**Background**

Glazing contractors set large panes on building sites with crews of four to six or a hired crane. They want a walk-behind, battery-driven cart that grips a pane by vacuum, carries it and sets it in its frame under one operator. The contractor runs the machine and pays for its repairs. We expect to build 200 a year.

**Goals**

- Carry 600 kg close in and 300 kg at full reach.
- Bring the middle of an upright pane to 2.9 m above the floor. With 300 kg, reach 1.1 m ahead of the front wheels.
- Hold panes from 2.0 × 1.3 m upward: upright or flat, long side level or standing, facing ahead or to either side.
- Shift the pane 80 mm sideways at the opening without steering again.
- Drive or lift for two hours in total on one charge. Recharge overnight from a 230 V, 10 A socket.
- Build cost near €14,000.

**Constraints**

- Pass a doorway 1,000 mm clear with a pane of up to 250 kg and 50 mm thick.
- No longer than 3.1 m when parked on a lorry.
- At most 1,700 kg complete. For tail lifts and weak floors, one person must be able to bring it down to 1,100 kg by hand, lifting no piece over 25 kg.
- Climb 1:12 ramps and pass over their crests. Work on floors 2° out of level.
- Hold the pane with a factor of 2 to EN 13155 after any single fault in the vacuum. No single slip may release it. Without power, the pane stays held and can still be lowered.
- Rain, mud and glass dust. Wearing parts must be changeable with hand tools.

The maker is a general machinery builder with machining, sheet-metal, welding, moulding and paint shops. It has regular suppliers of castings, forgings, extrusions, hydraulics and electrical gear.

**Design reasoning**

**Reach against length**

A forklift-style mast gives height but not 1.1 m of reach, so I use a boom. It pivots 1,175 mm up and 1,400 mm behind the front axle. Level and retracted, it holds the pads 784 mm ahead of the axle, and the machine is about 2,740 mm long. Full reach needs 650 mm more. A one-piece boom would make the cart 3,390 mm long, past the limit, so the boom telescopes.

The pane's tipping moment is 600 × 0.784 = 470 kg·m close in and rises to 540 × 0.947 = 511 kg·m with the boom 163 mm out. Against it I hang 28 steel plates of 20 kg, 1,260 mm behind the axle: 560 × 1.26 = 706 kg·m. One cast block would balance as well, but nobody could lift it off. I estimate at least 375 kg left on the rear wheel.

**A pane wider than the track**

For doorways the head swings square, so that the pane travels beside the cart. The pads then stand 449 mm from the middle, outside the tyres when the axle is centred. The tyres' centres are only 357 mm out, so the load hangs 90 mm outside them. A wider axle would miss the door. I fit two folding outriggers whose casters stand 773 mm out, nearly in line with the front tyres, so a ramp's crest doesn't lift the drive wheel. Their hinges lean forward 4°, which raises the folded casters 56 mm; a 1:12 crest rises 36 mm under the 1,740 mm wheelbase. With the outriggers folded I allow 300 kg, boom in and no higher than level.

If one caster stands alone on a board, I take 970 kg on it. Beside the lock hole the arm then carries 970 × 9.81 × 0.465 = 4.4 kN·m, about 255 MPa in 60 × 60 × 8 tube. A 4 mm wall would pass its 355 MPa yield.

**Holding glass with one circuit dead**

Each pad is 560 × 350 mm, with 0.164 m² inside its seal. At −60 kPa it pulls 9.9 kN. Two circuits feed alternate pads. With six pads, one circuit holds an upright pane by friction (0.5) with 3 × 9.9 × 0.5 = 14.8 kN against 5.9 kN. Four pads would leave 9.9 kN, less than twice the weight. Pads of 400 × 250 mm would reach a factor of 2 on one circuit only up to about 350 kg upright and 470 kg flat. The larger ones make the head 27 kg heavier, which takes up to 27 × 1.41 / 1.74 = 22 kg off the rear wheel; the 375 kg above allow for it, so the ballast stays at 28 plates.

The pad plates are milled 6061, because the seal's groove needs milling anyway. Studded rubber mats take the shear, and sponge rims seal. The end bars pull out in two 75 mm steps for wide panes.

Each circuit has its own fuse, pump, tank and release valve, and the valve stays as set without power. Letting go takes a lever and a button together.

**Moving the boom and head**

One pump with four cylinders drives lift, telescope, pitch and side shift. Four electric actuators would each need a brake and a drive, and the lift alone needs over 50 kN.

- **Lift:** the worst point is the bottom, 25° below level. The pane asks 600 × 9.81 × 2.10 = 12.4 kN·m, and boom and head about 4.6 more. A 70 mm bore at 20 MPa pushes 77 kN on a 313 mm lever: 24 kN·m.
- **Pitch:** a cylinder pinned straight to the wrist loses its lever before 180°, so it works through rockers and a link. The load is about 4.7 kN·m with the pane upright. At the weakest such position, boom at 65°, the 63 mm cylinder pulls 46 kN on an effective 122 mm: 5.6 kN·m.
- **Telescope:** 50 mm bore, 23 kN pulling and 39 kN pushing. The inner boom runs on shimmed nylon pads. At full reach the payload puts 300 × 9.81 × 2,134 / 500 = 12.6 kN on a mouth pad, 2.9 MPa.
- **Side shift:** the chassis slides 100 mm on its front axle. A 40 mm cylinder gives 17 kN, against roughly 3 kN of bush friction.

The inner boom is 120 × 80 × 8 tube. At the mouth the payload bends it most when 163 mm out, with 540 × 9.81 × 1.147 = 6.1 kN·m, about 73 MPa.

Swing and rotation are by hand, with spring plungers every 30° and 45°. Two more powered axes would work against the cost aim. The price is that neither has a brake: they may be unpinned only with the kingpin upright and the pane centred. Otherwise the pane can run away and crush someone, so each needs a self-locking worm gear with a hand crank, still to be sized and costed.

**Wheels and axle**

A bought drive unit steers at the rear, turned by the tiller. On a 1:12 ramp with 600 kg, with 2% for rolling drag, it needs 2,137 × 9.81 × 0.103 × 0.125 = 270 N·m. It gives 150 continuously and 400 for short spells.

The 40 mm axle is quenched and tempered 42CrMo4, chromed to slide in bronze bushes. With a swung pane one tyre may carry 1,330 kg. On a 190 mm lever that is 2.5 kN·m, or 395 MPa; a 35 mm axle would see about 590. At the end of the side shift the lever grows to 250 mm, but that tyre then carries 1,760 × 60 / 715 = 148 kg less; I expect about 465 MPa, to be measured. Yield is about 650 MPa; fatigue under the chrome has still to be worked out.

**Made for 200 a year**

At this volume patterns and dies for large frame pieces pay back slowly. Chassis, boom and head are mostly laser-cut S355 plate and sawn hollow section, welded in jigs. Holes that must line up are reamed or bored after welding. Pivot pins are turned, hardened and ground 42CrMo4. Those of the boom's pivot, the wrist, the kingpin and the pitch linkage run in bronze or lined bushes. Keepers hold every pivot pin, so worn joints come apart with a spanner. Covers are 2 mm sheet. Only the mats and rims are moulded.

**Lines, assembly and service**

Four hoses climb the right of the mast and run along the boom, with a loop for the telescope. The vacuum tubes climb the left and reach the turning frame through coils, so rotation stops after half a turn each way. A hand valve on the lift cylinder lowers the boom without power.

The chassis is welded, bored and painted first. Axle, outriggers and drive follow, then power pack, battery and vacuum gear, ballast, control box, boom, wrist, frame, and covers last. Hatches open to the water traps and the oil filler. The wheel guard unscrews to reach the drive wheel's bolts.

**Check against the brief**

The model below still lacks the worm gears, a stronger pitch drive, grip for wet ramps, safe room at the upper ear and the limiter's setting for 600 kg at 2.9 m; all of them hold up its release.

- Payload, 600 kg in and 300 kg out: missed by pitch, else to be tested at 125%. Lift and telescope are sized for it, but pitch then takes 4.7 + 0.25 × 600 × 9.81 × 0.634 / 1,000 = 5.6 kN·m, all that it has. Nothing is left for friction or the worm gears' weight. With the boom at 65° and the pads 30° down it even falls short: 5.6 × cos 30° = 4.9 kN·m against 46 × 0.096 = 4.4. So a stronger cylinder or linkage has to be worked out.
- Pane's middle at 2.9 m: met with 300 kg, 3.23 m; missed with 600 kg, which needs the boom in and stops at 2.64 m. The limiter must allow 600 kg at 56° with the boom 0.45 m out, once sideways tipping is worked out; that puts the pane's middle at 1.175 + 2.00 × sin 56° + 0.145 × cos 56° = 2.91 m, just ahead of the tyres.
- Reach of 1.1 m: met, 1.24 m.
- Panes from 2.0 × 1.3 m: met, the pads span 1,880 × 1,210 mm. Pane positions: met, the head swings 90° and turns 180° either way, and pitches from 85° above the boom's line to 95° below it. But a pane lying on the floor can't be picked up at its middle: the head gets there only up to 1,150 mm wide, less than the pads span. This stays open until the buyer agrees to take panes from a rack.
- Side shift: missed from the middle, else to be tested. The stroke is 100 mm from end to end, but only 60 and 40 from the middle. The rear wheel stays put, so the pane also turns by up to 3.3°. The swing's crank can correct that, if it is long enough to reach a raised head from the floor and the plunger is latched out before lifting; will the buyer accept 80 mm from one end only?
- Two hours' work: to be tested. At full draw, 250 Ah / (105 + 10) A = 2.2 h, with the battery run flat. Overnight charge: met, 250 Ah / 50 A = 5 h, at 7 A from the 10 A socket.
- Doorway: met with the axle centred, about 935 mm with a 50 mm pane and a caster turned outward; 300 kg allowed.
- Length: met, 2,740 mm with the boom level and the tiller upright; the lowered tiller adds to it when driving.
- Mass: met as modelled, 1,537 kg, and 977 kg without ballast, in 20 kg pieces. That leaves 163 and 123 kg for the worm gears, the stronger pitch drive, their counterweight and whatever the ramps need, to be weighed.
- Ramps: torque met for short spells; heating to be tested; grip missed in the wet. With 375 kg on it, the drive wheel needs a friction of 2,137 × 0.103 / 375 = 0.59, more than wet polyurethane usually gives, and it alone brakes. More weight on it or another tread must be worked out, and perhaps front brakes. Crests: met, the folded casters ride 56 mm up against 36.
- Floors 2° out of level: to be tested. I estimate tipping at 4.6° spread and, with the boom at 25°, 3.1° folded, in the worst head position. Folded, that would leave 1.1° on such a floor, 14 mm under one tyre, so the limiter then keeps the boom level or lower; the gain is to be worked out.
- Factor of 2 after one fault: to be tested. At 600 kg upright, one circuit holds 14.8 / 5.9 = 2.5 times. The worst case is pads facing 27° down, where the pane slides and pulls at once: each needs 2 × 5.9 × (cos 27° / 0.5 + sin 27°) / (3 × 60) = 0.147 m² inside its seal, say 0.16 for uneven load, and has 0.164. The friction of 0.5 is to be tested on wet glass.
- No release by one slip, pane held and lowered without power: to be tested; the lever with its button, the release valves and the hand valve provide for it.
- Weather: to be tested. Wearing parts: met for wheels, wear pads and whole suction pads, which unbolt; to be tested for the pressed bushes and the glued rim seals.
- Cost: not costed; parts and shop hours have to be priced against the €14,000 before release. Hand-turned axes, plate and tube weldments and a single pump serve it.

Two weak spots remain. The load limiter doesn't sense swing, so its limits assume the head is swung square. The upper ear clears the pitch links by under 3 mm with the head square and pitched right up. Weld scatter and worn bushes can use that up, so the ear's neck must be reshaped or the pitch stopped sooner.

design.py (build123d, millimetres) builds the pieces and their assembly, and ends with product, the parts list, where each made piece names the folder of its shop programs. Its other words: bodies: what moves as one, the first standing still; joins: how the copies of a body hold; joints: a tree, each at 0 in the pose drawn; stops: copies that meet at the end of a range; loops: pins that close a linkage; followers: pushed along until they touch; rolls: how it runs on the floor; cables: drawn only; order: each copy with the way it comes from, and how far; show: about six seconds of the product at work; along: threaded on before the wire is fixed; pushed: stays until it is moved on; carries: the load of its use; yearly: how many are made in a year; spec: the ratings, loads, sizes and flows of such a product; drives: what moves each axis; tools: tool points with their payload. Part 1 of 5:

FILE: design.py
"""Walk-behind vacuum glazing robot, 600 kg, with six oblong pads.

x to the right, y rearward from the front axle, z up. The boom and the head are laid out in
planes of their own: u forward along the boom or square to the pads, v up.
"""

from math import acos, asin, atan2, cos, degrees, dist, hypot, pi, radians, sin, sqrt, tan

from build123d import *


LIFT, TILT, SHIFT = 23, 16, 60  # boom above level, pads above level, front axle to the right
LIFT_RANGE, PITCH_RANGE = (-25, 65), (-95, 85)  # boom from level, head from the boom
SHIFT_STROKE, TELESCOPE_STROKE = 100, 650
TILLER_DROP, STEER, SWING, ROTATION = 75, 90, 90, 180

# ---------------------------------------------------------------- chassis
PLATE, THIN_PLATE, THICK_PLATE, HEAVY_PLATE, SHEET = 12, 10, 15, 20, 2
LEAD_IN = 0.5  # chamfer of a reamed hole
SEAM = 0.2  # play of a piece that is welded into a cut hole
WELD_CHAMFER = 3.5
FLOOR_Z = 140
FLOOR_TOP = FLOOR_Z + PLATE
BODY_HALF, WALL_TOP, FRONT_Y = 298, 430, 215
CORNER_ANGLE = 15  # front wall and hood are bent back by this at each side
BULKHEAD_Y, TAIL_Y = 1000, 1470
TRAY_Y, TRAY_HALF = 1050, 352
NOSE_HALF, NOSE_Y = 175, -60
NOSE_WINDOW = (100, 50, 195)  # wide, high, centre height
COVER_LINE = [(NOSE_Y - THIN_PLATE - SHEET, 203), (NOSE_Y - THIN_PLATE - SHEET, 335), (206, 401)]
COVER_SCREWS = [(-139, 214), (139, 214)]
MAST = (100, 140, 8)
MAST_Y, MAST_TOP = TAIL_Y - MAST[1] / 2, 1220
SPINE_X, SPINE_TOP = MAST[0] / 2, 330
BULKHEAD_TOP, LOOM_SLOT, SLOT_R = 682, (190, 580, 150, 70), 25  # slot: x, z, wide, high
SHIFT_HOSE_HOLE, HOSE_HOLE_D, MAINS_INLET, EARTH_STUD = (115, 300), 50, (230, 510), (230, 450)
BALLAST, BALLAST_Y, BALLAST_PLATES = (400, 330), 1260, 14  # 20 kg each, plates a side
BALLAST_RODS = [(BALLAST_Y, z) for z in (215, 365)]
BALLAST_END = SPINE_X + HEAVY_PLATE * (1 + BALLAST_PLATES)
LASHING_EYES, FRONT_LASHING_X = [(-150, -215), (150, -215)], 150  # on the deck; under the nose
EYE_PLATE, EYE_HOLE = (130, 32, 40), 40  # foot, height of the hole, radius round it
DRAIN_D, DRAINS = 25, [*[(0, y) for y in (110, 250, 600, 900, 1305, MAST_Y)], *[(x, y) for x in (-260, 260) for y in (275, 980)]]  # nose, between the spines, mast; side bays
STOP_D = 16

# ---------------------------------------------------------------- hood and control box
HOOD_LINE = [(210, 510), (380, 632), (560, 695), (790, 720), (1020, 690)]
HOOD_GAP = 1.6  # a nylon washer at each screw
HOOD_HALF, HOOD_FOOT, HOOD_CHAMFER = BODY_HALF + HOOD_GAP + SHEET, 403, 52
HOOD_SLOT = (96, 700)  # wide, front end
HOOD_SCREWS = [(y, 416) for y in (290, 620, 950)]
HATCH, HATCH_AT, HATCH_OPENING, HATCH_SCREWS = (350, 160), (790, 520), (300, 130), [(-163, 0), (163, 0)]
CLINCH_HOLE = 6.4  # for an M5 nut
BOX, BOX_Z = (500, 325, 200), 805  # wide, high, deep; centre height
BOX_LIP, PANEL_T = 25, 6
BOX_BOLTS = [(x, z) for x in (-24, 24) for z in (-110, 110)]
GASKET_T, GASKET_GAP = 3, 2  # free and squeezed
FASCIA_SCREWS = [(x, s * (BOX[1] / 2 - 15)) for s in (-1, 1) for x in (-225, -75, 75, 225)]
DOOR, DOOR_Y, DOOR_LAP = (450, 204), -38, 24
DOOR_SCREWS = [(x, DOOR_Y + s * (DOOR[1] - DOOR_LAP) / 2) for s in (-1, 1) for x in (-200, 0, 200)]
TRANSMITTER, HOLSTER_Y, HOLSTER_WALL, HOLSTER_SCREWS = (180, 56, 64), -50, 3, [(-60, 26), (60, 26)]  # wide, deep, high
GROMMETS, GROMMET_D, GROMMET_Y = (-150, -60, 90), 64, 120
STOP_BUTTON, RELEASE_LEVER = (112, 90), (-135, 90)  # on top of the box, seen from behind
AERIAL, INSTRUMENT_Y = (0, 150), 100
DIALS = [(x, INSTRUMENT_Y) for x in (-72, 0, 72, -200)]  # vacuum, battery, vacuum, and the horn
BUTTONS = [(x, INSTRUMENT_Y) for x in (-135, 125, 165, 205)]  # key, buzzer, transmitter's socket, release
CONTROLLER, CONTACTOR, FUSE, RECEIVER, STANDBY, BOARD_AT = (-140, -62), (95, -55), (185, -70), (180, 60), (5, -42), (-138, 74)
CONTROLLER_HOLES = [(x, z) for x in (-75, 75) for z in (-60, 60)]
LIMITER, LIMITER_H, LIMITER_SOCKETS = (80, 75), 30, [(x, y) for x in (-26, -6) for y in (26, 0, -26)]
FOOT_HOLES, FOOT_T = [(0, -50), (0, 50)], 5
BOARD, BOARD_T, STANDOFF = (200, 116), 1.6, 10
BOARD_HOLES = [(x, y) for x in (-95, 95) for y in (-53, 53)]
CIRCUIT_PLUGS = {"pump": 0, "pad switch": 12, "release valve": 27, "tank switch": 42}
CIRCUITS_AT, PLUG_ROW = (-84, 14), 42  # on the board
BOARD_PLUGS = {**{name: (x, PLUG_ROW) for name, x in {"receiver": -64, "valve bank": -18, "controller": 12, "key switch": 30, "buzzer": 42, "battery gauge": 54, "charger": 66, "contactor": 78}.items()},
               **{f"{name} {k}": (first + x, -PLUG_ROW) for k, first in enumerate(CIRCUITS_AT, 1) for name, x in CIRCUIT_PLUGS.items()},
               "release lever": (-22, -PLUG_ROW), "release button": (0, -PLUG_ROW), "standby battery": (76, -PLUG_ROW), "supply": (90, 0), "limiter": (-95, 8)}

# ---------------------------------------------------------------- under the hood
BATTERY, BATTERY_AT = (190, 600, 290), (-192, 675)
SHELF_Z, SHELF_T, TERMINALS = FLOOR_TOP + BATTERY[2], 6, [(-45, -260), (45, -260)]
BATTERY_RODS = [(0, -307), (0, 307)]
CIRCUIT_X, TANK_Y, PUMP_Y = (-47, 47), -75, 215  # from the battery's middle
TANK_HOLES, PUMP_HOLES = [(0, -137), (0, 137)], [(0, -87), (0, 87)]
TANK_AXIS, TANK_TOP, TANK_END, SWITCH_PORT, VALVE_PORT = 53, 104, 128, -20, 70
PACK_AT, PACK_FOOT, PACK_HOLES = (187, 665), (150, 50, 30), [(-59, 0), (59, 0)]
PACK_BLOCK = 150
BANK_HOLES, BANK_H = [(-30, 12), (30, 12)], 70
BANK_PORTS = [(x, y) for y in (-165, -118, -71, -24) for x in (-22, 22)]  # shift, lift, telescope, pitch
TANK_RETURN = (-60, 270, 195)  # on the power pack
CHARGER_AT, CHARGER_HOLES = (160, 330), [(0, -87), (0, 87)]
G14, G14_PITCH = 13.16, 1.337  # ISO 228 G1/4

# ---------------------------------------------------------------- front axle
TYRE_D, TYRE_W, TRACK, RIM_D, TREADS = 380, 95, 715, 203, 36
AXLE_Z, AXLE_D, AXLE_PLAY = TYRE_D / 2, 40, 0.1
AXLE_BUSH, AXLE_BUSH_L = (50, 70, 15), 25  # seat, flange, flange length; length under the flange
BUSH_LAND, BUSH_FLARE, WIPER, NIPPLE_AT = 12, 0.25, (48, 4), 7
WHEEL_BEARING = (35, 72, 17)  # 6207
SEAT_PRESS, CUP_PRESS = 0.02, 0.04  # N7 and P7, for outer rings that turn
HUB_IN, HUB_OUT, HUB_D, HUB_FLANGE = -45, 35, 90, (150, 14)  # bearings' outer faces from the tyre's middle
WHEEL_PCD, WHEEL_BOLTS, RIM_DISC = 120, 5, 6
SHIFT_Z, SHIFT_EYE_X, SHIFT_EYE_W = 281, -195, 27
SHIFT_FORK = (SHIFT_EYE_W + 1) / 2  # half the gap at either eye of the cylinder
DOG_X, DOG_HUB, DOG_PIN_X = 132, (60, 52), 114  # the rod's eye; the hub, square and long; its middle

# ---------------------------------------------------------------- outriggers
TUBE = (60, 60, 4)
ARM_WALL, ARM_CORNER = 8, 12  # hot-finished hollow section, EN 10210
OUTRIGGER_AT, OUTRIGGER_Z, OUTRIGGER_ANGLE, OUTRIGGER_REACH = (355, 325), 188, 35, 510
OUTRIGGER_LEAN = 4  # the hinges lean forward: spread, the casters stand on the floor beside the tyres; folded, they ride 55 above it
OUTRIGGER_SLOPE = degrees(asin(sin(radians(OUTRIGGER_LEAN)) * sin(radians(OUTRIGGER_ANGLE))))
OUTRIGGER_TAIL, TAIL_MITRE = 28, 15  # only the long corner of the tail comes near the switch
OUTRIGGER_SWITCH_Y, OUTRIGGER_SWITCH = -4, (18, 28)  # from the hinge; its length before and behind the nut
OUTRIGGER_GAP = TUBE[1] + 3
OUTRIGGER_GRIP = OUTRIGGER_GAP + 2 * PLATE
LUG_ROOT, LUG_WEB_Y = BODY_HALF - OUTRIGGER_AT[0], 70  # from the hinge
LUG_ENDS = (-78, 200)  # from the hinge; the long root spreads the arm's thrust along the side wall
LOCK_R, LOCK_D, LOCK_HOLE, SLEEVE_D = 45, 14, 15, 38
CASTER_D, CASTER_W, CASTER_H, CASTER_TRAIL, CASTER_PLATE = 100, 40, 120, 30, (84, 104, 4)
CASTER_HOLES, CASTER_TURN = [(x, y) for x in (-30, 30) for y in (-40, 40)], (180, -105)
FOOT_PLATE_T, CAP_T = 8, 3

# ---------------------------------------------------------------- drive and tiller
STEER_Y, DECK_Z, DECK_HALF, GUARD_Z, GUARD_T = 1740, 325, 190, 60, 5
GUARD_SCREWS = [(s, y) for s in (-1, 1) for y in (-180, -90, 45)]  # side, and place from the steering axis
DRIVE_WHEEL, DRIVE_FLANGE_Z, MOTOR_D, MOTOR_TOP = (250, 80), 295, 160, 560
RING_TOP, RING_INNER_PCD, RING_OUTER_PCD = 347, 198, 270
TILLER_PIVOT, TILLER_TUBE, TILLER_FOOT, TILLER_TOP = (135, 560), (50, 50, 3), 130, 670
TILLER_GAP, TILLER_TAIL = 25.5, 40  # half widths
GAS_FOOT, GAS_HEAD, GAS_X = (170, 385), (12, 90), 45.5  # on the cheek, on the arm
BUFFER, BUFFER_Z, BUFFER_STUD = (20, 6), 50, 10
TILLER_SWITCH = (55, 38)  # from the tiller's pin, and from upright: the foot covers it from 11 to 65 degrees
GRIP_LINE = [(40, 808), (150, 808), (190, 775), (168, 704), (110, 672), (40, 672)]
GRIP_D, HEAD_BOLT_Z, HEAD_TOP = 30, 640, 825

# ---------------------------------------------------------------- boom
PIVOT = (MAST_Y, 1175)
OUTER, INNER = (160, 120, 6), (120, 80, 8)  # high, wide, wall
BOOM_V, OUTER_U, COLLAR_U = 175, (-60, 1250), 1194
LIFT_EYE, LIFT_FOOT, TELESCOPE_FOOT = (420, -50), (900, 195), (270, 45)
WRIST = (1550, 145)
INNER_END = WRIST[0] - 102
TELESCOPE_EYE, ROCKER_PIVOT, PITCH_FOOT = (-180, TELESCOPE_FOOT[1] - WRIST[1]), (-125, 0), (-980, 250)  # from the wrist pin
ROCKER, LINK, HORN, HORN_ANGLE = 380, 340, 120, 30
WEAR_PAD, PAD_SCREW_PITCH, TAIL_PAD_U, MOUTH_PAD_U = (80, 56, 12.8), 44, 50, 1200
SHIM = 1  # under each pad, as many as leave 0.2 of play
BIG_PIN, PIN, SMALL_PIN, PIN_PLAY, END_PLAY = 35, 25, 16, 0.05, 0.5
FORK_PLAY = 2  # in a welded fork, for the stock's scatter, the weld's pull and the paint
BIG_BUSH, BUSH_FLANGE = (42, 30), (56, 3)  # across, long
PRESS, BUSH_PLAY = 0.08, 0.12  # a bronze bush closes by about 0.06 when it is pressed in
DRY_BUSH = {BIG_PIN: 39, PIN: 28}  # the seats of wrapped bushes, ISO 3547
MAST_BOSS, WRIST_BOSS = (70, OUTER[1] - 2 * BUSH_FLANGE[1] - FORK_PLAY), (60, INNER[1] - FORK_PLAY)
LINK_GAP, LIFT_EYE_W, RAM_EYE_W = WRIST_BOSS[1] - 4 * PLATE - FORK_PLAY, 50, 30
NOSE_SIDE = INNER[1] / 2 + PLATE
CHEEK_SIDE = OUTER[1] / 2 + THIN_PLATE
ROCKER_SIDE = NOSE_SIDE + FORK_PLAY / 2 + PLATE
GUIDE_U, GUIDE_V, GUIDE = (330, 820), 165, (36, 96, 6)  # hose guides on the cheeks
NOSE_GUIDE = (-560, 215)  # from the wrist pin
SLING_U = 450  # the crane's eye: with the boom level and in, the machine hangs about 7 degrees from level, nose down
BOOM_SENSOR_U, WIRE_LUG_U, DRAW_WIRE_H, DRAW_WIRE_NOSE = 1000, 1280, 28, 44
HOSE_D, HOSE_PITCH, BUNDLE_AT, HOSE_TIES = 13, 18, (108, 1377), (990, 1080)  # the bundle beside the mast

# ---------------------------------------------------------------- wrist
KINGPIN_U, BLOCK = 185, (60, 80, 120)
INDEX_R, INDEX_PLATE_R, INDEX_STEP, INDEX_TOOTH, SWING_STOP_R = 160, 180, 30, 200, 192
EAR_V = BLOCK[2] / 2 + BUSH_FLANGE[1] + FORK_PLAY / 2
YOKE_L, YOKE_HALF, WEB_U, WEB_TOP = 260, 56, 60, 125  # swung square, the pads stand 449 from the middle, outside tyres and folded outriggers
EAR_NECK = (30, 36, 15)  # half width, length from the kingpin, radius into the flare
YOKE_U = KINGPIN_U + YOKE_L
YOKE_FACE = YOKE_U + HEAVY_PLATE
PLUNGER_D, PLUNGER_THREAD, PLUNGER_PITCH, PLUNGER_STROKE, INDEX_HOLE = 16, 24, 2, 16, 16.5
SPINDLE_BEARING, SPINDLE_FLANGE, SPINDLE_PCD, SPINDLE_NOSE = (45, 75, 20), (94, 12), 70, 35  # 32009
SEAL = (55, 75, 8)
HEAD_HUB_D, LADDER_U = 105, YOKE_FACE + 65
REAR_BEARING_U = YOKE_FACE + 1 + SEAL[2]
SLEEVE, LOCKNUT = (60, 46), (52, 11)  # GUK 7
LUG_U = LADDER_U - THIN_PLATE - 2
# Half a turn either way, a peg on the frame has pushed a hanging toggle over until its shoulder meets the lower ear.
PEG_R, PEG_L, TOGGLE_R, TOGGLE_STEM, TOGGLE_HALF, TOGGLE_SCREW = 165, 38, 100, 24, 50, (12, 16)
TOGGLE_U, TOGGLE_DROP, TOGGLE_BORE = LADDER_U - PEG_L, TOGGLE_R - EAR_V - THICK_PLATE, TOGGLE_SCREW[0] + 0.5
TOGGLE_SWING = degrees(asin((TOGGLE_STEM + STOP_D) / 2 / (PEG_R - TOGGLE_R)))

# ---------------------------------------------------------------- suction frame
RAIL_Y, RAIL_HALF, RUNG_X = 175, 616, (-470, -175, 175, 470)  # the rails end 6 short of the slider plates, clear of their welds
LINE_Z = 5.6  # the two vacuum lines lie this far before and behind the ladder's middle
PAD_X, PAD_Y, BAR_HALF, BAR_VENTS = 660, 430, 470, (-300, 0, 300)
CENTRE_HALF, ROTATION_R, ROTATION_HOLES = RAIL_Y + TUBE[0] / 2, 110, 8
SLIDER, SLIDER_L, LOCK_BOLT_X, VENT_X, TUBE_HOLE = (50, 50, 4), 350, 560, 85, 25
CLAMP, CLAMP_T, CLAMP_HOLES = 92, 8, [(x, y) for x in (-36, 36) for y in (-36, 36)]
DOWEL, NUT_BAR, SLIDER_STEP, WIDTHS = 12, (20, 10), 75, 3
PAD, PAD_R, PAD_T = (560, 350), 80, 15
RIM_W, RIM_H, GROOVE = 16, 15, (2.5, 14.5, 5)  # groove: from the edge, to, deep
MAT_T, STUD, STUD_PITCH, STUD_GRID = 7, (19, 2), 28, (18, 11)  # the pane lands on the studs when the 20 mm seal is squeezed by 6
PORT_AT, PORT_HEAD, PORT_SEAT = (70, -84), (24, 2), 4  # its head lies 3 below the studs
BRACKET_L, BRACKET_T, CUSHION, CUSHION_R, CUSHION_SQUEEZE = 110, 4, (44, 12), 5, 2
BRACKET_HALF = TUBE[0] / 2 + END_PLAY + BRACKET_T
PAD_SCREWS = [(x, y) for x in (-12, 12) for y in (-40, 40)]
PAD_BACK = TUBE[1] + CUSHION[1] - CUSHION_SQUEEZE + BRACKET_T
PAD_FACE = PAD_BACK + PAD_T + RIM_H

X, Y, Z = Vector(1, 0, 0), Vector(0, 1, 0), Vector(0, 0, 1)
SIDES = (-1, 1)


# ================================================================ sketches and features
def polar(r, angle, centre=(0, 0)):
    return centre[0] + r * cos(radians(angle)), centre[1] + r * sin(radians(angle))


def circle_of(d, count, first=0):
    return [polar(d / 2, first + 360 * k / count) for k in range(count)]


def moved(points, by):
    return [(x + by[0], y + by[1]) for x, y in points]


def bearing_of(a, b):
    return degrees(atan2(b[1] - a[1], b[0] - a[0]))


def upward(sides):
    face = Face(Wire(sides))
    return face if face.normal_at().Z > 0 else -face


def outline(*corners):
    """A sketch through corners (x, y) or (x, y, radius)."""
    points, turns = [Vector(*c[:2]) for c in corners], []
    for k, (corner, p) in enumerate(zip(corners, points)):
        a, b = (points[k - 1] - p).normalized(), (points[(k + 1) % len(points)] - p).normalized()
        r, half = corner[2] if len(corner) > 2 else 0, radians(a.get_angle(b)) / 2
        turns.append((p + a * (r / tan(half)), p + (a + b).normalized() * (r / sin(half) - r), p + b * (r / tan(half))) if r else (p,))
    sides = []
    for turn, following in zip(turns, turns[1:] + turns[:1]):
        if len(turn) == 3:
            sides.append(Edge.make_three_point_arc(*turn))
        if (turn[-1] - following[0]).length > 1e-6:
            sides.append(Edge.make_line(turn[-1], following[0]))
    return upward(sides)


def oblong(w, h, r=0, centre=(0, 0)):
    return outline(*[(centre[0] + sx * w / 2, centre[1] + sy * h / 2, r) for sx, sy in ((-1, -1), (1, -1), (1, 1), (-1, 1))])


def symmetric(*corners):
    """A sketch from its right half, listed from bottom to top."""
    return outline(*corners, *[(-c[0], *c[1:]) for c in corners[::-1]])


def belt(*circles):
    """A sketch drawn taut round circles (x, y, radius), anticlockwise; radius 0 is a plain corner."""
    pairs = list(zip(circles, circles[1:] + circles[:1]))
    normals = [bearing_of(a, b) - degrees(acos((a[2] - b[2]) / dist(a[:2], b[:2]))) for a, b in pairs]
    sides = []
    for k, (a, b) in enumerate(pairs):
        if a[2]:
            sweep = (normals[k] - normals[k - 1]) % 360
            sides.append(Edge.make_three_point_arc(*[polar(a[2], normals[k - 1] + sweep * f, a) for f in (0, 0.5, 1)]))
        sides.append(Edge.make_line(polar(a[2], normals[k], a), polar(b[2], normals[k], b)))
    return upward(sides)


def strip(line, t, r):
    """The section of a bent sheet: its outside runs along line and turns right, r is the inside radius."""
    ways = [bearing_of(a, b) for a, b in zip(line, line[1:])]
    inside = [polar(t, ways[0] - 90, line[0])]
    for p, a, b in zip(line[1:], ways, ways[1:]):
        turn = (a - b) % 360
        inside.append((*polar(t / cos(radians(turn / 2)), a - 90 - turn / 2, p), r))
    return outline(line[0], *[(*p, r + t) for p in line[1:-1]], line[-1], polar(t, ways[-1] - 90, line[-1]), *inside[::-1])


def half_section(*corners):
    """The half section of a turned piece through corners (r, z) or (r, z, chamfer)."""
    points = []
    for k, c in enumerate(corners):
        near = (corners[k - 1], corners[(k + 1) % len(corners)])
        points += [polar(c[2], bearing_of(c, n), c) for n in near] if len(c) > 2 else [c]
    return Plane.XZ * outline(*points)


def ring_section(bore, outside, z0, z1, c=0.5):
    return half_section((bore / 2, z0, c), (outside / 2, z0, c), (outside / 2, z1, c), (bore / 2, z1, c))


def tube_section(w, h, wall, r=None):
    """A hollow section. Unless it is given, the corners' outside radius is twice the wall, EN 10219."""
    r = r or 2 * wall
    return Face(oblong(w, h, r).outer_wire(), [oblong(w - 2 * wall, h - 2 * wall, r - wall).outer_wire()])


def pad_outline(inset):
    return oblong(PAD[0] - 2 * inset, PAD[1] - 2 * inset, PAD_R - inset)


def pad_band(inset, to):
    return Face(pad_outline(inset).outer_wire(), [pad_outline(to).outer_wire()])


def hexagon(flats):
    return outline(*circle_of(flats / cos(pi / 6), 6))


def holes(d, *points):
    """Through holes along z."""
    with Locations(*[tuple(p) for p in points]):
        Hole(d / 2, 1000)


def lead_in(d):
    """Both mouths of each round hole of that size."""
    chamfer([edge for edge in edges().filter_by(GeomType.CIRCLE) if edge.is_closed and abs(2 * edge.radius - d) < 1e-6], LEAD_IN)


def seats(d, *points):
    """Reamed holes along z."""
    holes(d, *points)
    lead_in(d)


def bore(d, start, way, depth):
    add(Solid.make_cylinder(d / 2, depth, Plane(start, z_dir=way)), mode=Mode.SUBTRACT)


def cross_hole(d, centre, way, across):
    bore(d, Vector(centre) - way * (across / 2), way, across)


def tapped(d, pitch, start, way, depth, spare=3):
    """A blind thread, and its tap drill some pitches deeper."""
    bore(d, start, way, depth)
    bore(round(d - pitch + 0.01, 1), start, way, depth + spare * pitch)


def window(sketch, depth=THICK_PLATE + HEAVY_PLATE):
    extrude(sketch, depth, both=True, mode=Mode.SUBTRACT)


def boss(d, start, way, length):
    add(Solid.make_cylinder(d / 2, length, Plane(start, z_dir=way)))


def block(w, h, z0, z1, r=0, centre=(0, 0)):
    extrude(Pos(0, 0, z0) * oblong(w, h, r, centre), z1 - z0)


# ================================================================ chassis
def cover_under(y):
    """The height of the nose cover's underside."""
    slope = radians(bearing_of(*COVER_LINE[1:]))
    return COVER_LINE[1][1] + (y - COVER_LINE[1][0]) * tan(slope) - SHEET / cos(slope)


CORNER_BACK = HOOD_CHAMFER * tan(radians(CORNER_ANGLE))
OUTRIGGER_LOCKS = [polar(LOCK_R, -OUTRIGGER_ANGLE), polar(LOCK_R, 90)]
OUTRIGGER_STOP = polar(-(TUBE[0] + STOP_D) / 2, 90 - OUTRIGGER_ANGLE, polar(42, -OUTRIGGER_ANGLE))


def corner_section(half, t, r):
    """A front plate seen from above, with both ends bent back."""
    return Plane.XZ * strip([(-half, t - CORNER_BACK), (HOOD_CHAMFER - half, t), (half - HOOD_CHAMFER, t), (half, t - CORNER_BACK)], t, r)


def make_floor():
    with BuildPart() as p:
        extrude(symmetric((NOSE_HALF, NOSE_Y), (NOSE_HALF, FRONT_Y), (BODY_HALF - HOOD_CHAMFER, FRONT_Y), (BODY_HALF, FRONT_Y + CORNER_BACK), (BODY_HALF, TRAY_Y, 10),
                          (TRAY_HALF, TRAY_Y, 15), (TRAY_HALF, TAIL_Y + PLATE, 15)), PLATE)
        holes(10, *moved(BATTERY_RODS, BATTERY_AT))
        holes(11, *moved(PACK_HOLES, PACK_AT))
        holes(6, *moved(CHARGER_HOLES, CHARGER_AT))
        holes(DRAIN_D, *DRAINS)
    return p.part


def make_spine():
    deck_top = DECK_Z + HEAVY_PLATE
    with BuildPart() as p:
        extrude(outline((FRONT_Y + PLATE, FLOOR_TOP), (TAIL_Y, FLOOR_TOP), (TAIL_Y, deck_top), (TAIL_Y + 110, deck_top), (TAIL_Y + 110, deck_top + 20), (TAIL_Y, 600),
                        (BALLAST_Y, 600, 30), (TRAY_Y, SPINE_TOP, 60), (600, SPINE_TOP, 60), (FRONT_Y + PLATE, 260)), HEAVY_PLATE)
        seats(BIG_PIN, LIFT_FOOT)
        holes(20, *BALLAST_RODS)  # the ballast hangs on studs that stay in these threads
    return p.part


def make_eye_plate():
    """For a shackle or a strap's hook: one on the boom for the crane, two under the nose for lashing."""
    foot, high, r = EYE_PLATE
    with BuildPart() as p:
        extrude(belt((-foot / 2, 0, 0), (foot / 2, 0, 0), (0, high, r)), THICK_PLATE)
        holes(EYE_HOLE, (0, high))
    return p.part


def make_mast():
    with BuildPart() as p:
        extrude(Pos(0, 0, FLOOR_TOP) * tube_section(*MAST), MAST_TOP - FLOOR_TOP)
        cross_hole(MAST_BOSS[0], (0, 0, PIVOT[1]), X, MAST[0])
        for x, z in BOX_BOLTS:
            bore(8, (x, MAST[1] / 2, BOX_Z + z), -Y, MAST[2])
    return p.part


def make_mast_cap():
    with BuildPart() as p:
        extrude(oblong(MAST[0] - MAST[2], MAST[1] - MAST[2], 1.5 * MAST[2]), PANEL_T)
    return p.part


def make_mast_boss():
    with BuildPart() as p:
        revolve(ring_section(BIG_BUSH[0], MAST_BOSS[0] - SEAM, 0, MAST_BOSS[1], 1), Axis.Z)
    return p.part


def make_tail_plate():
    with BuildPart() as p:
        extrude(symmetric((DECK_HALF, FLOOR_TOP), (DECK_HALF, DECK_Z)), PLATE)
    return p.part


def octagon_end(half, front):
    """Three sides of an octagon behind the steering axis, and two straight ones forward."""
    side = half * tan(pi / 8)
    return [(-half, front), (-half, side), (-side, half), (side, half), (half, side), (half, front)]


STEERING_STOPS = [(s * 165, -TILLER_TAIL - STOP_D / 2) for s in SIDES]
RING_OUTER_HOLES, RING_INNER_HOLES = circle_of(RING_OUTER_PCD, 8), circle_of(RING_INNER_PCD, 6)


def make_deck():
    with BuildPart() as p:
        extrude(outline(*[(*c, 15) for c in octagon_end(DECK_HALF, TAIL_Y - STEER_Y)]), HEAVY_PLATE)
        holes(234, (0, 0))
        holes(STOP_D + SEAM, *STEERING_STOPS)
        holes(16, *LASHING_EYES)
        for s, y in GUARD_SCREWS:
            tapped(8, 1.25, (s * DECK_HALF, y, HEAVY_PLATE / 2), X * -s, 18)
        with Locations(*[(x, y, HEAVY_PLATE) for x, y in RING_OUTER_HOLES]):
            CounterSinkHole(5.5, 11.2, counter_sink_angle=90)
    return p.part


def make_wheel_guard():
    """Screwed to the deck's edge; with it off, the drive wheel's bolts lie open."""
    half, high = DECK_HALF + GUARD_T, DECK_Z + HEAVY_PLATE - GUARD_Z
    with BuildPart() as p:
        extrude(strip(octagon_end(half, TAIL_Y + PLATE + 2 - STEER_Y), GUARD_T, 10), high)
        for s, y in GUARD_SCREWS:
            bore(9, (s * half, y, high - HEAVY_PLATE / 2), X * -s, GUARD_T)
    return p.part


def stop_post(length):
    with BuildPart() as p:
        Cylinder(STOP_D / 2, length, align=(Align.CENTER, Align.CENTER, Align.MIN))
    return p.part


def make_steering_stop():
    return stop_post(RING_TOP + PLATE - DECK_Z)


def make_bulkhead():
    x, z, w, h = LOOM_SLOT
    spines, ram = SPINE_X + HEAVY_PLATE + SEAM, HOOD_SLOT[0] / 2
    with BuildPart() as p:
        extrude(symmetric((spines, SPINE_TOP + SEAM), (spines, FLOOR_TOP), (BODY_HALF, FLOOR_TOP), (BODY_HALF, BULKHEAD_TOP - HOOD_CHAMFER),
                          (BODY_HALF - HOOD_CHAMFER, BULKHEAD_TOP), (ram, BULKHEAD_TOP, 5), (ram, 390, 30)), PLATE)
        for s in SIDES:
            window(oblong(w, h, SLOT_R, (s * x, z)))
        holes(22.5, MAINS_INLET)
        holes(6, EARTH_STUD)
    return p.part


def make_front_wall():
    with BuildPart() as p:
        extrude(Pos(0, WALL_TOP) * corner_section(BODY_HALF, PLATE, 1.5 * PLATE), WALL_TOP - FLOOR_TOP)
        holes(HOSE_HOLE_D, SHIFT_HOSE_HOLE)
    return p.part


def make_side_wall():
    front = FRONT_Y + CORNER_BACK + PLATE * cos(radians(CORNER_ANGLE))
    with BuildPart() as p:
        extrude(outline((front, FLOOR_TOP), (BULKHEAD_Y, FLOOR_TOP), (BULKHEAD_Y, WALL_TOP), (front, WALL_TOP)), THIN_PLATE)
        holes(6, *HOOD_SCREWS)
        holes(56, LIFT_FOOT)  # the lift cylinder's foot pin goes in here
        holes(12, (OUTRIGGER_AT[1] + OUTRIGGER_SWITCH_Y, OUTRIGGER_Z))
    return p.part


FIXTURE_HOLES = [(70, 180), (180, 180), (180, 340)]  # hold the walls while the bushes' seats are bored


def nose_wall(notched):
    with BuildPart() as p:
        end = COVER_LINE[2][0]
        extrude(outline((NOSE_Y, FLOOR_TOP), (FRONT_Y, FLOOR_TOP), (FRONT_Y, cover_under(end)), (end, cover_under(end)), (NOSE_Y, cover_under(NOSE_Y))), THICK_PLATE)
        seats(AXLE_BUSH[0], (0, AXLE_Z))
        holes(11, *FIXTURE_HOLES)
        if notched:
            window(oblong(SHIFT_EYE_W + 1, 200, 4, (0, SHIFT_Z - 24 + 100)))  # the shift cylinder drops in here
    return p.part


def make_left_nose_wall():
    return nose_wall(True)


def make_right_nose_wall():
    return nose_wall(False)


def make_nose_plate():
    with BuildPart() as p:
        extrude(symmetric((NOSE_HALF, FLOOR_Z, 3), (NOSE_HALF, COVER_LINE[1][1] - 6)), THIN_PLATE)
        window(oblong(*NOSE_WINDOW[:2], 6, (0, NOSE_WINDOW[2])))
        holes(8, *COVER_SCREWS)
    return p.part


def make_shift_lug():
    root = -NOSE_HALF - SHIFT_EYE_X
    with BuildPart() as p:
        extrude(outline((root, -32), (root, 32), (-22, 32, 22), (-22, -32, 22)), THIN_PLATE)
        seats(SMALL_PIN, (0, 0))
    return p.part


def make_outrigger_lug():
    with BuildPart() as p:
        extrude(belt((LUG_ROOT, LUG_ENDS[0], 0), (*OUTRIGGER_STOP, 22), (*OUTRIGGER_LOCKS[0], 22), (*OUTRIGGER_LOCKS[1], 32), (LUG_ROOT, LUG_ENDS[1], 0)), PLATE)
        seats(PIN, (0, 0))
        holes(LOCK_HOLE, *OUTRIGGER_LOCKS)
        holes(STOP_D + SEAM, OUTRIGGER_STOP)
    return p.part


LUG_WEB_W = -LUG_ROOT - TUBE[0] / 2


def make_lug_web():
    """It ribs the side wall between the two lugs; the folded arm stops on it."""
    with BuildPart() as p:
        extrude(oblong(LUG_WEB_W, OUTRIGGER_GAP), PLATE)
    return p.part


def make_outrigger_stop():
    return stop_post(OUTRIGGER_GRIP)


def make_ballast_plate():
    with BuildPart() as p:
        extrude(oblong(*BALLAST, 20, (0, BALLAST[1] / 2)), HEAVY_PLATE)
        window(oblong(110, 34, 17, (0, BALLAST[1] - 45)))  # hand hold
        holes(22, *moved(BALLAST_RODS, (-BALLAST_Y, -FLOOR_TOP)))
    return p.part


def make_shelf():
    with BuildPart() as p:
        extrude(oblong(BATTERY[0], BATTERY[1] + 44, 10), SHELF_T)
        window(oblong(140, 50, 12, (0, TERMINALS[0][1])))
        holes(11, *BATTERY_RODS)
        for x in CIRCUIT_X:
            holes(5, *moved(TANK_HOLES, (x, TANK_Y)), *moved(PUMP_HOLES, (x, PUMP_Y)))
    return p.part


def make_pack_foot():
    with BuildPart() as p:
        extrude(oblong(*PACK_FOOT[:2]), PACK_FOOT[2])
        holes(11, *PACK_HOLES)
    return p.part


# ================================================================ covers
def make_nose_cover():
    with BuildPart() as p:
        extrude(strip(COVER_LINE, SHEET, SHEET), NOSE_HALF, both=True)
        for x, z in COVER_SCREWS:
            bore(9, (COVER_LINE[0][0], z, x), X, SHEET)
    return p.part


HOOD_CORNER = SHEET * tan(pi / 8)  # top and chamfer meet at their inner edges, for an outside weld


def make_hood_top():
    with BuildPart() as p:
        extrude(strip(HOOD_LINE, SHEET, 20), HOOD_HALF - HOOD_CHAMFER - HOOD_CORNER, both=True)
        for a, b in zip(HOOD_LINE[2:], HOOD_LINE[3:]):
            slope = radians(bearing_of(a, b))
            facet = Plane((*a, 0), (cos(slope), sin(slope), 0), (-sin(slope), cos(slope), 0))
            start = max((HOOD_SLOT[1] - a[0]) / cos(slope), -60)
            window(facet * oblong(400, HOOD_SLOT[0], 30, (start + 200, 0)), 15)
    return p.part


def make_hood_front():
    top, slope, lean = HOOD_LINE[0][1], radians(bearing_of(*HOOD_LINE[:2])), radians(CORNER_ANGLE)
    shoulder, wing = top + CORNER_BACK * tan(slope) - HOOD_CHAMFER / cos(slope), HOOD_CHAMFER / cos(lean)
    with BuildPart() as p:
        extrude(Pos(0, top) * corner_section(HOOD_HALF, SHEET, SHEET), top - HOOD_FOOT)
        for s in SIDES:
            along = Vector(s * cos(lean), 0, -sin(lean))
            window(Plane((s * (HOOD_HALF - HOOD_CHAMFER), 0, SHEET), along, along.cross(Y)) * outline((1, top), (wing, shoulder), (wing, top)), 2 * SHEET)
    return p.part


def hood_side():
    """The right side: its outside lies on z = 0, and a chamfer is folded in along each facet of the top."""
    radius, relief = 2 * SHEET, 1
    drop = HOOD_CHAMFER + radius * tan(pi / 8)  # from the top down to where the fold begins
    slant = HOOD_CHAMFER * sqrt(2) - radius * tan(pi / 8) - HOOD_CORNER
    ways = [bearing_of(a, b) for a, b in zip(HOOD_LINE, HOOD_LINE[1:])]
    mitres = [tan(radians(ways[0])), *[tan(radians(a - b) / 2) for a, b in zip(ways, ways[1:])], 0]
    leans = [(CORNER_BACK - SHEET * (1 - cos(radians(CORNER_ANGLE)))) / drop / cos(radians(ways[0])) - mitres[0], *mitres[1:]]
    fold = [polar(drop * lean, way, polar(drop, way - 90, a)) for a, way, lean in zip(HOOD_LINE, ways + ways[-1:], leans)]
    with BuildPart() as p:
        extrude(outline((fold[0][0], HOOD_FOOT), (fold[-1][0], HOOD_FOOT, 10), *fold[::-1]), -SHEET)
        for k, way in enumerate(ways):
            length, along = dist(fold[k], fold[k + 1]), Vector(*polar(1, way))
            edge = Location(Plane(fold[k], along, Z))
            start, end = (relief - 3 * leans[0] if k == 0 else relief), length - relief
            revolve(edge * (Plane.XZ * outline((start, -SHEET), (end, -SHEET), (end, 0), (start, 0))), Axis((*fold[k], -radius), -along), 45)
            flange = edge * Pos(0, 0, -radius) * Rot(-45, 0, 0) * Pos(0, 0, radius)
            rise = slant / sqrt(2)
            extrude(flange * outline((start, 0), (end, 0), (end + rise * leans[k + 1], slant), (start - rise * leans[k], slant)), -SHEET)
        holes(6.6, *HOOD_SCREWS)
        window(oblong(*HATCH_OPENING, 12, HATCH_AT))  # to the water traps on the left, the oil filler on the right
        holes(CLINCH_HOLE, *moved(HATCH_SCREWS, HATCH_AT))
    return p.part


def make_hood_hatch():
    with BuildPart() as p:
        extrude(oblong(*HATCH, 12), SHEET)
        holes(5.5, *HATCH_SCREWS)
        for k in range(8):
            window(oblong(10, 90, 5, (30 * (k - 3.5), 0)))  # vents
    return p.part


def make_right_hood_side():
    return hood_side()


def make_left_hood_side():
    side = hood_side()
    with BuildPart() as p:
        add(side)
        mirror(about=Plane.XY, mode=Mode.REPLACE)
    return p.part


def make_box_body():
    """Seen from behind: z runs from the wall on the mast to the door."""
    w, h, deep = BOX
    line = [(h / 2 - BOX_LIP, deep), (h / 2, deep), (h / 2, 0), (-h / 2, 0), (-h / 2, deep), (BOX_LIP - h / 2, deep)]
    with BuildPart() as p:
        extrude(Plane.YZ * strip(line, SHEET, SHEET), w / 2 - SHEET, both=True)
        for x, y in BOX_BOLTS:
            bore(9, (x, y, 0), Z, SHEET)
        for x, y in FASCIA_SCREWS:
            bore(CLINCH_HOLE, (x, y, deep), -Z, SHEET)
        for x in GROMMETS:
            bore(GROMMET_D, (x, -h / 2, GROMMET_Y), Y, SHEET)
        for x, z in (STOP_BUTTON, RELEASE_LEVER, AERIAL):
            bore(22.5, (x, h / 2, z), -Y, SHEET)
    return p.part


def make_box_end():
    with BuildPart() as p:
        extrude(oblong(BOX[1], BOX[2], 2 * SHEET), SHEET)
    return p.part


DOOR_OPENING = (DOOR[0] - 2 * DOOR_LAP, DOOR[1] - 2 * DOOR_LAP)


def make_instrument_plate():
    """It stays on the box with its tubes and leads; fuses and terminals are reached through the door."""
    with BuildPart() as p:
        extrude(oblong(*BOX[:2], 4), SHEET)
        window(oblong(*DOOR_OPENING, 10, (0, DOOR_Y)))
        holes(5.5, *FASCIA_SCREWS)
        holes(CLINCH_HOLE, *DOOR_SCREWS)
        holes(52.5, *DIALS)
        holes(22.5, *BUTTONS)
    return p.part


def make_box_door():
    with BuildPart() as p:
        extrude(oblong(*DOOR, 8, (0, DOOR_Y)), SHEET)
        holes(5.5, *DOOR_SCREWS)
        holes(CLINCH_HOLE, *HOLSTER_SCREWS)
    return p.part


PANEL_SCREWS = moved(CONTROLLER_HOLES, CONTROLLER) + [h for at in (CONTACTOR, FUSE, RECEIVER, STANDBY, LIMITER) for h in moved(FOOT_HOLES, at)]


def make_box_panel():
    with BuildPart() as p:
        extrude(oblong(BOX[0] - 12, BOX[1] - 2 * BOX_LIP - 2, 8), PANEL_T)
        holes(9, *BOX_BOLTS)
        holes(5, *PANEL_SCREWS)
        holes(3, *moved(BOARD_HOLES, BOARD_AT))
    return p.part


def make_valve_board():
    with BuildPart() as p:
        extrude(oblong(*BOARD), BOARD_T)
        holes(3.2, *BOARD_HOLES)
    return p.part


# ================================================================ pins, bushes and spacers
PIN_HEAD = {BIG_PIN: (46, 6), PIN: (34, 6), SMALL_PIN: (22, 4)}
KEEPER = {BIG_PIN: (46, 5, 12, 1.75), PIN: (34, 4, 8, 1.25), SMALL_PIN: (22, 3, 6, 1)}  # across, thick, screw, pitch
KEEPER_THREAD = {BIG_PIN: 23, PIN: 19, SMALL_PIN: 15}
NIPPLE_THREAD, PIN_RELIEF = 9, 1  # M8 x 1
PIN_FLAT, PIN_STOP = {BIG_PIN: 19, PIN: 14}, (10, 20, 6)  # a block beside the flat keeps a pin from turning
CENTRE_HOLE = 4  # 60 degrees
CENTRE_DEPTH = CENTRE_HOLE / 2 / tan(pi / 6)


def pivot_pin(d, grip, grease=0, flat=False):
    """The head stands on z = 0. grease: how far below the head a cross hole lets the grease out."""
    (head, high), r, end = PIN_HEAD[d], (d - PIN_PLAY) / 2, -grip - END_PLAY
    with BuildPart() as p:
        revolve(half_section((0, end), (r, end, 1), (r, 0), (head / 2, 0), (head / 2, high, 1), (0, high)), Axis.Z)
        with Locations((0, 0, -PIN_RELIEF)):
            Torus(r, PIN_RELIEF, mode=Mode.SUBTRACT)  # run-out for the grinding wheel
        tapped(*KEEPER[d][2:], (0, 0, end), Z, KEEPER_THREAD[d])
        if flat:
            window(oblong(head, head, 0, (PIN_FLAT[d] + head / 2, 0)))
        if grease:
            bore(8, (0, 0, high), -Z, NIPPLE_THREAD)
            bore(7, (0, 0, high), -Z, high + grease + 4)
            bore(4, (0, 0, -grease), Y, d / 2)
    return p.part


def make_boom_pin():
    return pivot_pin(BIG_PIN, 2 * CHEEK_SIDE, 50, True)


def make_wrist_pin():
    return pivot_pin(BIG_PIN, 2 * NOSE_SIDE, 50, True)


def make_kingpin():
    return pivot_pin(BIG_PIN, 2 * (EAR_V + THICK_PLATE), 55, True)


def make_telescope_pin():
    return pivot_pin(PIN, 2 * CHEEK_SIDE)


def make_nose_pin():
    return pivot_pin(PIN, 2 * NOSE_SIDE)


def make_rocker_pin():
    return pivot_pin(PIN, 2 * ROCKER_SIDE, flat=True)


def make_link_pin():
    return pivot_pin(BIG_PIN, 2 * ROCKER_SIDE, ROCKER_SIDE, True)


def make_horn_pin():
    return pivot_pin(PIN, WRIST_BOSS[1], flat=True)


def make_outrigger_pin():
    return pivot_pin(PIN, OUTRIGGER_GRIP, OUTRIGGER_GRIP / 2)


def make_shift_pin():
    return pivot_pin(SMALL_PIN, 2 * (SHIFT_FORK + THIN_PLATE))


def make_tiller_pin():
    return pivot_pin(SMALL_PIN, 2 * (TILLER_GAP + THIN_PLATE))


def make_pin_stop():
    with BuildPart() as p:
        block(*PIN_STOP[:2], 0, PIN_STOP[2])
    return p.part


def keeper(d):
    across, thick, screw, _ = KEEPER[d]
    with BuildPart() as p:
        extrude(Face(Wire.make_circle(across / 2)), thick)
        holes(screw * 1.1, (0, 0))
    return p.part


def make_large_keeper():
    return keeper(BIG_PIN)


def make_keeper():
    return keeper(PIN)


def make_small_keeper():
    return keeper(SMALL_PIN)


def sleeve(inside, outside, length):
    with BuildPart() as p:
        revolve(ring_section(inside, outside, 0, length), Axis.Z)
    return p.part


def make_flanged_bush():
    """The flange stands on z = 0."""
    inside, r, length, (flange, thick) = (BIG_PIN + BUSH_PLAY) / 2, (BIG_BUSH[0] + PRESS) / 2, BIG_BUSH[1], BUSH_FLANGE
    with BuildPart() as p:
        revolve(half_section((inside, -length, 0.5), (r, -length, 0.8), (r, 0), (flange / 2, 0), (flange / 2, thick, 0.5), (inside, thick, 0.8)), Axis.Z)
    return p.part


def make_wrist_bush():
    return sleeve(BIG_PIN + BUSH_PLAY, BIG_BUSH[0] + PRESS, BIG_BUSH[1])


def make_lift_spacer():
    return sleeve(BIG_PIN + 0.3, 50, (OUTER[1] - LIFT_EYE_W - FORK_PLAY) / 2)


def make_telescope_spacer():
    return sleeve(PIN + 0.3, 48, (OUTER[1] - RAM_EYE_W - FORK_PLAY) / 2)


def make_rocker_spacer():
    return sleeve(BIG_PIN + 0.3, 46, NOSE_SIDE - LINK_GAP / 2 - PLATE)


# ================================================================ front axle
AXLE_HALF = TRACK / 2 + HUB_OUT - END_PLAY


def make_axle():
    r, seat, shoulder = (AXLE_D - AXLE_PLAY) / 2, WHEEL_BEARING[0] / 2, TRACK / 2 + HUB_IN
    with BuildPart() as p:
        revolve(half_section((0, -AXLE_HALF), (seat, -AXLE_HALF, 1), (seat, -shoulder), (r, -shoulder, 0.5), (r, shoulder, 0.5), (seat, shoulder), (seat, AXLE_HALF, 1), (0, AXLE_HALF)), Axis.Z)
        for s in SIDES:
            tapped(*KEEPER[BIG_PIN][2:], (0, 0, s * AXLE_HALF), Z * -s, KEEPER_THREAD[BIG_PIN])
        cross_hole(12, (0, 0, DOG_PIN_X - SHIFT), Y, AXLE_D)
    return p.part


def make_axle_bush():
    """The flange stands on z = 0. The bore flares both ways from a land, so that the loaded axle may slope by 1 degree; the flares hold the grease."""
    (seat, flange, thick), land = AXLE_BUSH, (AXLE_D + BUSH_PLAY) / 2
    r, middle, floor = (seat + PRESS) / 2, -THICK_PLATE / 2, thick - WIPER[1]
    with BuildPart() as p:
        revolve(half_section((land + BUSH_FLARE, -AXLE_BUSH_L, 0.5), (r, -AXLE_BUSH_L, 0.8), (r, 0), (flange / 2, 0), (flange / 2, thick, 0.5), (WIPER[0] / 2, thick, 0.5), (WIPER[0] / 2, floor),
                             (land + BUSH_FLARE, floor), (land, middle + BUSH_LAND / 2), (land, middle - BUSH_LAND / 2)), Axis.Z)
        bore(8, (0, flange / 2, NIPPLE_AT), -Y, NIPPLE_THREAD)
        bore(7, (0, flange / 2, NIPPLE_AT), -Y, flange / 2)
    return p.part


def make_dog_hub():
    across, length = DOG_HUB
    with BuildPart() as p:
        block(across, across, -length / 2, length / 2)
        seats(AXLE_D, (0, 0))
        cross_hole(12, (0, 0, 0), Y, across)
    return p.part


def make_dog_plate():
    """Two make a fork on the hub. Its pin lets the axle slope under load without bending the cylinder's rod."""
    middle, foot, half = DOG_PIN_X - DOG_X, AXLE_Z + DOG_HUB[0] / 2 - SHIFT_Z, DOG_HUB[1] / 2 - 2
    with BuildPart() as p:
        extrude(belt((middle - half, foot, 0), (middle + half, foot, 0), (0, 0, 22)), THIN_PLATE)
        seats(SMALL_PIN, (0, 0))
    return p.part


WHEEL_HOLES = circle_of(WHEEL_PCD, WHEEL_BOLTS, 90)

def make_wheel_hub():
    seat, wide, (flange, thick) = (WHEEL_BEARING[1] - SEAT_PRESS) / 2, WHEEL_BEARING[2], HUB_FLANGE
    z0, z1, r, rib = HUB_IN - 2, HUB_OUT + 2, HUB_D / 2, WHEEL_BEARING[1] / 2 - 4
    with BuildPart() as p:
        revolve(half_section((seat, z0, 1), (r, z0, 1), (r, 0), (flange / 2, 0, 1), (flange / 2, thick, 1), (r, thick), (r, z1, 1), (seat, z1, 1),
                             (seat, HUB_OUT - wide), (rib, HUB_OUT - wide), (rib, HUB_IN + wide), (seat, HUB_IN + wide)), Axis.Z)
        holes(12, *WHEEL_HOLES)
    return p.part


def make_bearing_spacer():
    return sleeve(WHEEL_BEARING[0] + 0.3, 44, HUB_OUT - HUB_IN - 2 * WHEEL_BEARING[2])


# ================================================================ outriggers and tiller
ARM_END = OUTRIGGER_REACH - (TUBE[0] + SEAM) / 2


def outrigger_arm():
    """The right arm. Its tip is bevelled, so that the post stands plumb when it is spread."""
    with BuildPart() as p:
        extrude(Plane.YZ.offset(-TUBE[0]) * tube_section(*TUBE[:2], ARM_WALL, ARM_CORNER), OUTRIGGER_REACH + TUBE[0])
        split(bisect_by=Plane((-OUTRIGGER_TAIL, 0, 0), z_dir=X.rotate(Axis.Z, -TAIL_MITRE)))
        split(bisect_by=Plane((ARM_END, 0, 0), z_dir=-X.rotate(Axis.Y, -OUTRIGGER_SLOPE)))
        holes(SLEEVE_D, (0, 0))
        holes(LOCK_HOLE, (LOCK_R, 0))
        bore(9, (ARM_END - 25, 0, -TUBE[1] / 2), Z, ARM_WALL)  # drains its low end
    return p.part


def make_right_outrigger_arm():
    return outrigger_arm()


def make_left_outrigger_arm():
    arm = outrigger_arm()
    with BuildPart() as p:
        add(arm)
        mirror(about=Plane.XZ, mode=Mode.REPLACE)
    return p.part


def make_outrigger_sleeve():
    """Its welds lie in the chamfers and are dressed flush, so that its ends bear on the lugs."""
    inside, outside, length = (PIN + 0.3) / 2, (SLEEVE_D - SEAM) / 2, TUBE[1] + 1
    with BuildPart() as p:
        revolve(half_section((inside, 0, LEAD_IN), (outside, 0, WELD_CHAMFER), (outside, length, WELD_CHAMFER), (inside, length, LEAD_IN)), Axis.Z)
    return p.part


POST_Z = CASTER_H + FOOT_PLATE_T
POST_TOP = round(OUTRIGGER_Z + TUBE[1] / 2 - ARM_END * sin(radians(OUTRIGGER_SLOPE))) + 2


def make_outrigger_post():
    with BuildPart() as p:
        extrude(tube_section(*TUBE), POST_TOP - POST_Z)
    return p.part


def make_post_cap():
    with BuildPart() as p:
        extrude(oblong(TUBE[0] - 2, TUBE[1] - 2, 7), CAP_T)
    return p.part


def make_outrigger_foot():
    with BuildPart() as p:
        extrude(oblong(*CASTER_PLATE[:2], 10), FOOT_PLATE_T)
        holes(9, *CASTER_HOLES, (0, 0))
    return p.part


def make_lock_pin():
    r, length = LOCK_D / 2, OUTRIGGER_GRIP + 6
    with BuildPart() as p:
        revolve(half_section((0, CENTRE_DEPTH - length), (CENTRE_HOLE / 2, -length), (r, -length, 2), (r, 0), (12, 0), (12, 14, 2), (0, 14)), Axis.Z)
    return p.part


TILLER_BAR = (TILLER_TUBE[0] + STOP_D) / 2
TILLER_STOPS = [(TILLER_PIVOT[0] - TILLER_BAR - BUFFER[1], TILLER_PIVOT[1] + BUFFER_Z), polar(TILLER_BAR, -TILLER_DROP, polar(55, 90 - TILLER_DROP, TILLER_PIVOT))]
TILLER_SWITCH_AT = polar(TILLER_SWITCH[0], 90 - TILLER_SWITCH[1], TILLER_PIVOT)


def make_tiller_base():
    with BuildPart() as p:
        extrude(Face(Wire.make_circle(113)), PLATE)
        extrude(symmetric((TILLER_TAIL, 0), (TILLER_TAIL, 205, 8)), PLATE)
        holes(MOTOR_D + 4, (0, 0))
        holes(11, *RING_INNER_HOLES)
    return p.part


def make_tiller_cheek():
    foot = RING_TOP + PLATE
    with BuildPart() as p:
        extrude(outline((84, foot), (198, foot), (215, 400, 20), (215, 552, 15), (196, 612, 20), (150, 630, 20), (76, 630, 12), (76, 590, 12), (84, 570)), THIN_PLATE)
        seats(SMALL_PIN, TILLER_PIVOT)
        holes(STOP_D + SEAM, *TILLER_STOPS)
        holes(8, GAS_FOOT)
        holes(12, TILLER_SWITCH_AT)
    return p.part


def make_tiller_stop():
    return stop_post(2 * (TILLER_GAP + THIN_PLATE))


def make_tiller_foot():
    w = TILLER_TUBE[0]
    with BuildPart() as p:
        block(w, w, -w / 2, TILLER_FOOT)
        cross_hole(SMALL_PIN, (0, 0, 0), X, w)
        lead_in(SMALL_PIN)
        tapped(8, 1.25, (w / 2, *GAS_HEAD), -X, 15)
        tapped(6, 1, (0, -w / 2, BUFFER_Z), Y, BUFFER_STUD + 2)
    return p.part


def make_tiller_arm():
    with BuildPart() as p:
        extrude(Pos(0, 0, TILLER_FOOT) * tube_section(*TILLER_TUBE), TILLER_TOP - TILLER_FOOT)
        cross_hole(9, (0, 0, HEAD_BOLT_Z), X, TILLER_TUBE[0])
        bore(TUBE_HOLE, (0, -TILLER_TUBE[1] / 2, TILLER_FOOT + 40), Y, TILLER_TUBE[2])  # the tiller's cable leaves here
    return p.part


def make_spring_spacer():
    return sleeve(10.3, 16, 11)


# ================================================================ boom
WEAR_SCREWS = [(-PAD_SCREW_PITCH / 2, 0), (PAD_SCREW_PITCH / 2, 0)]
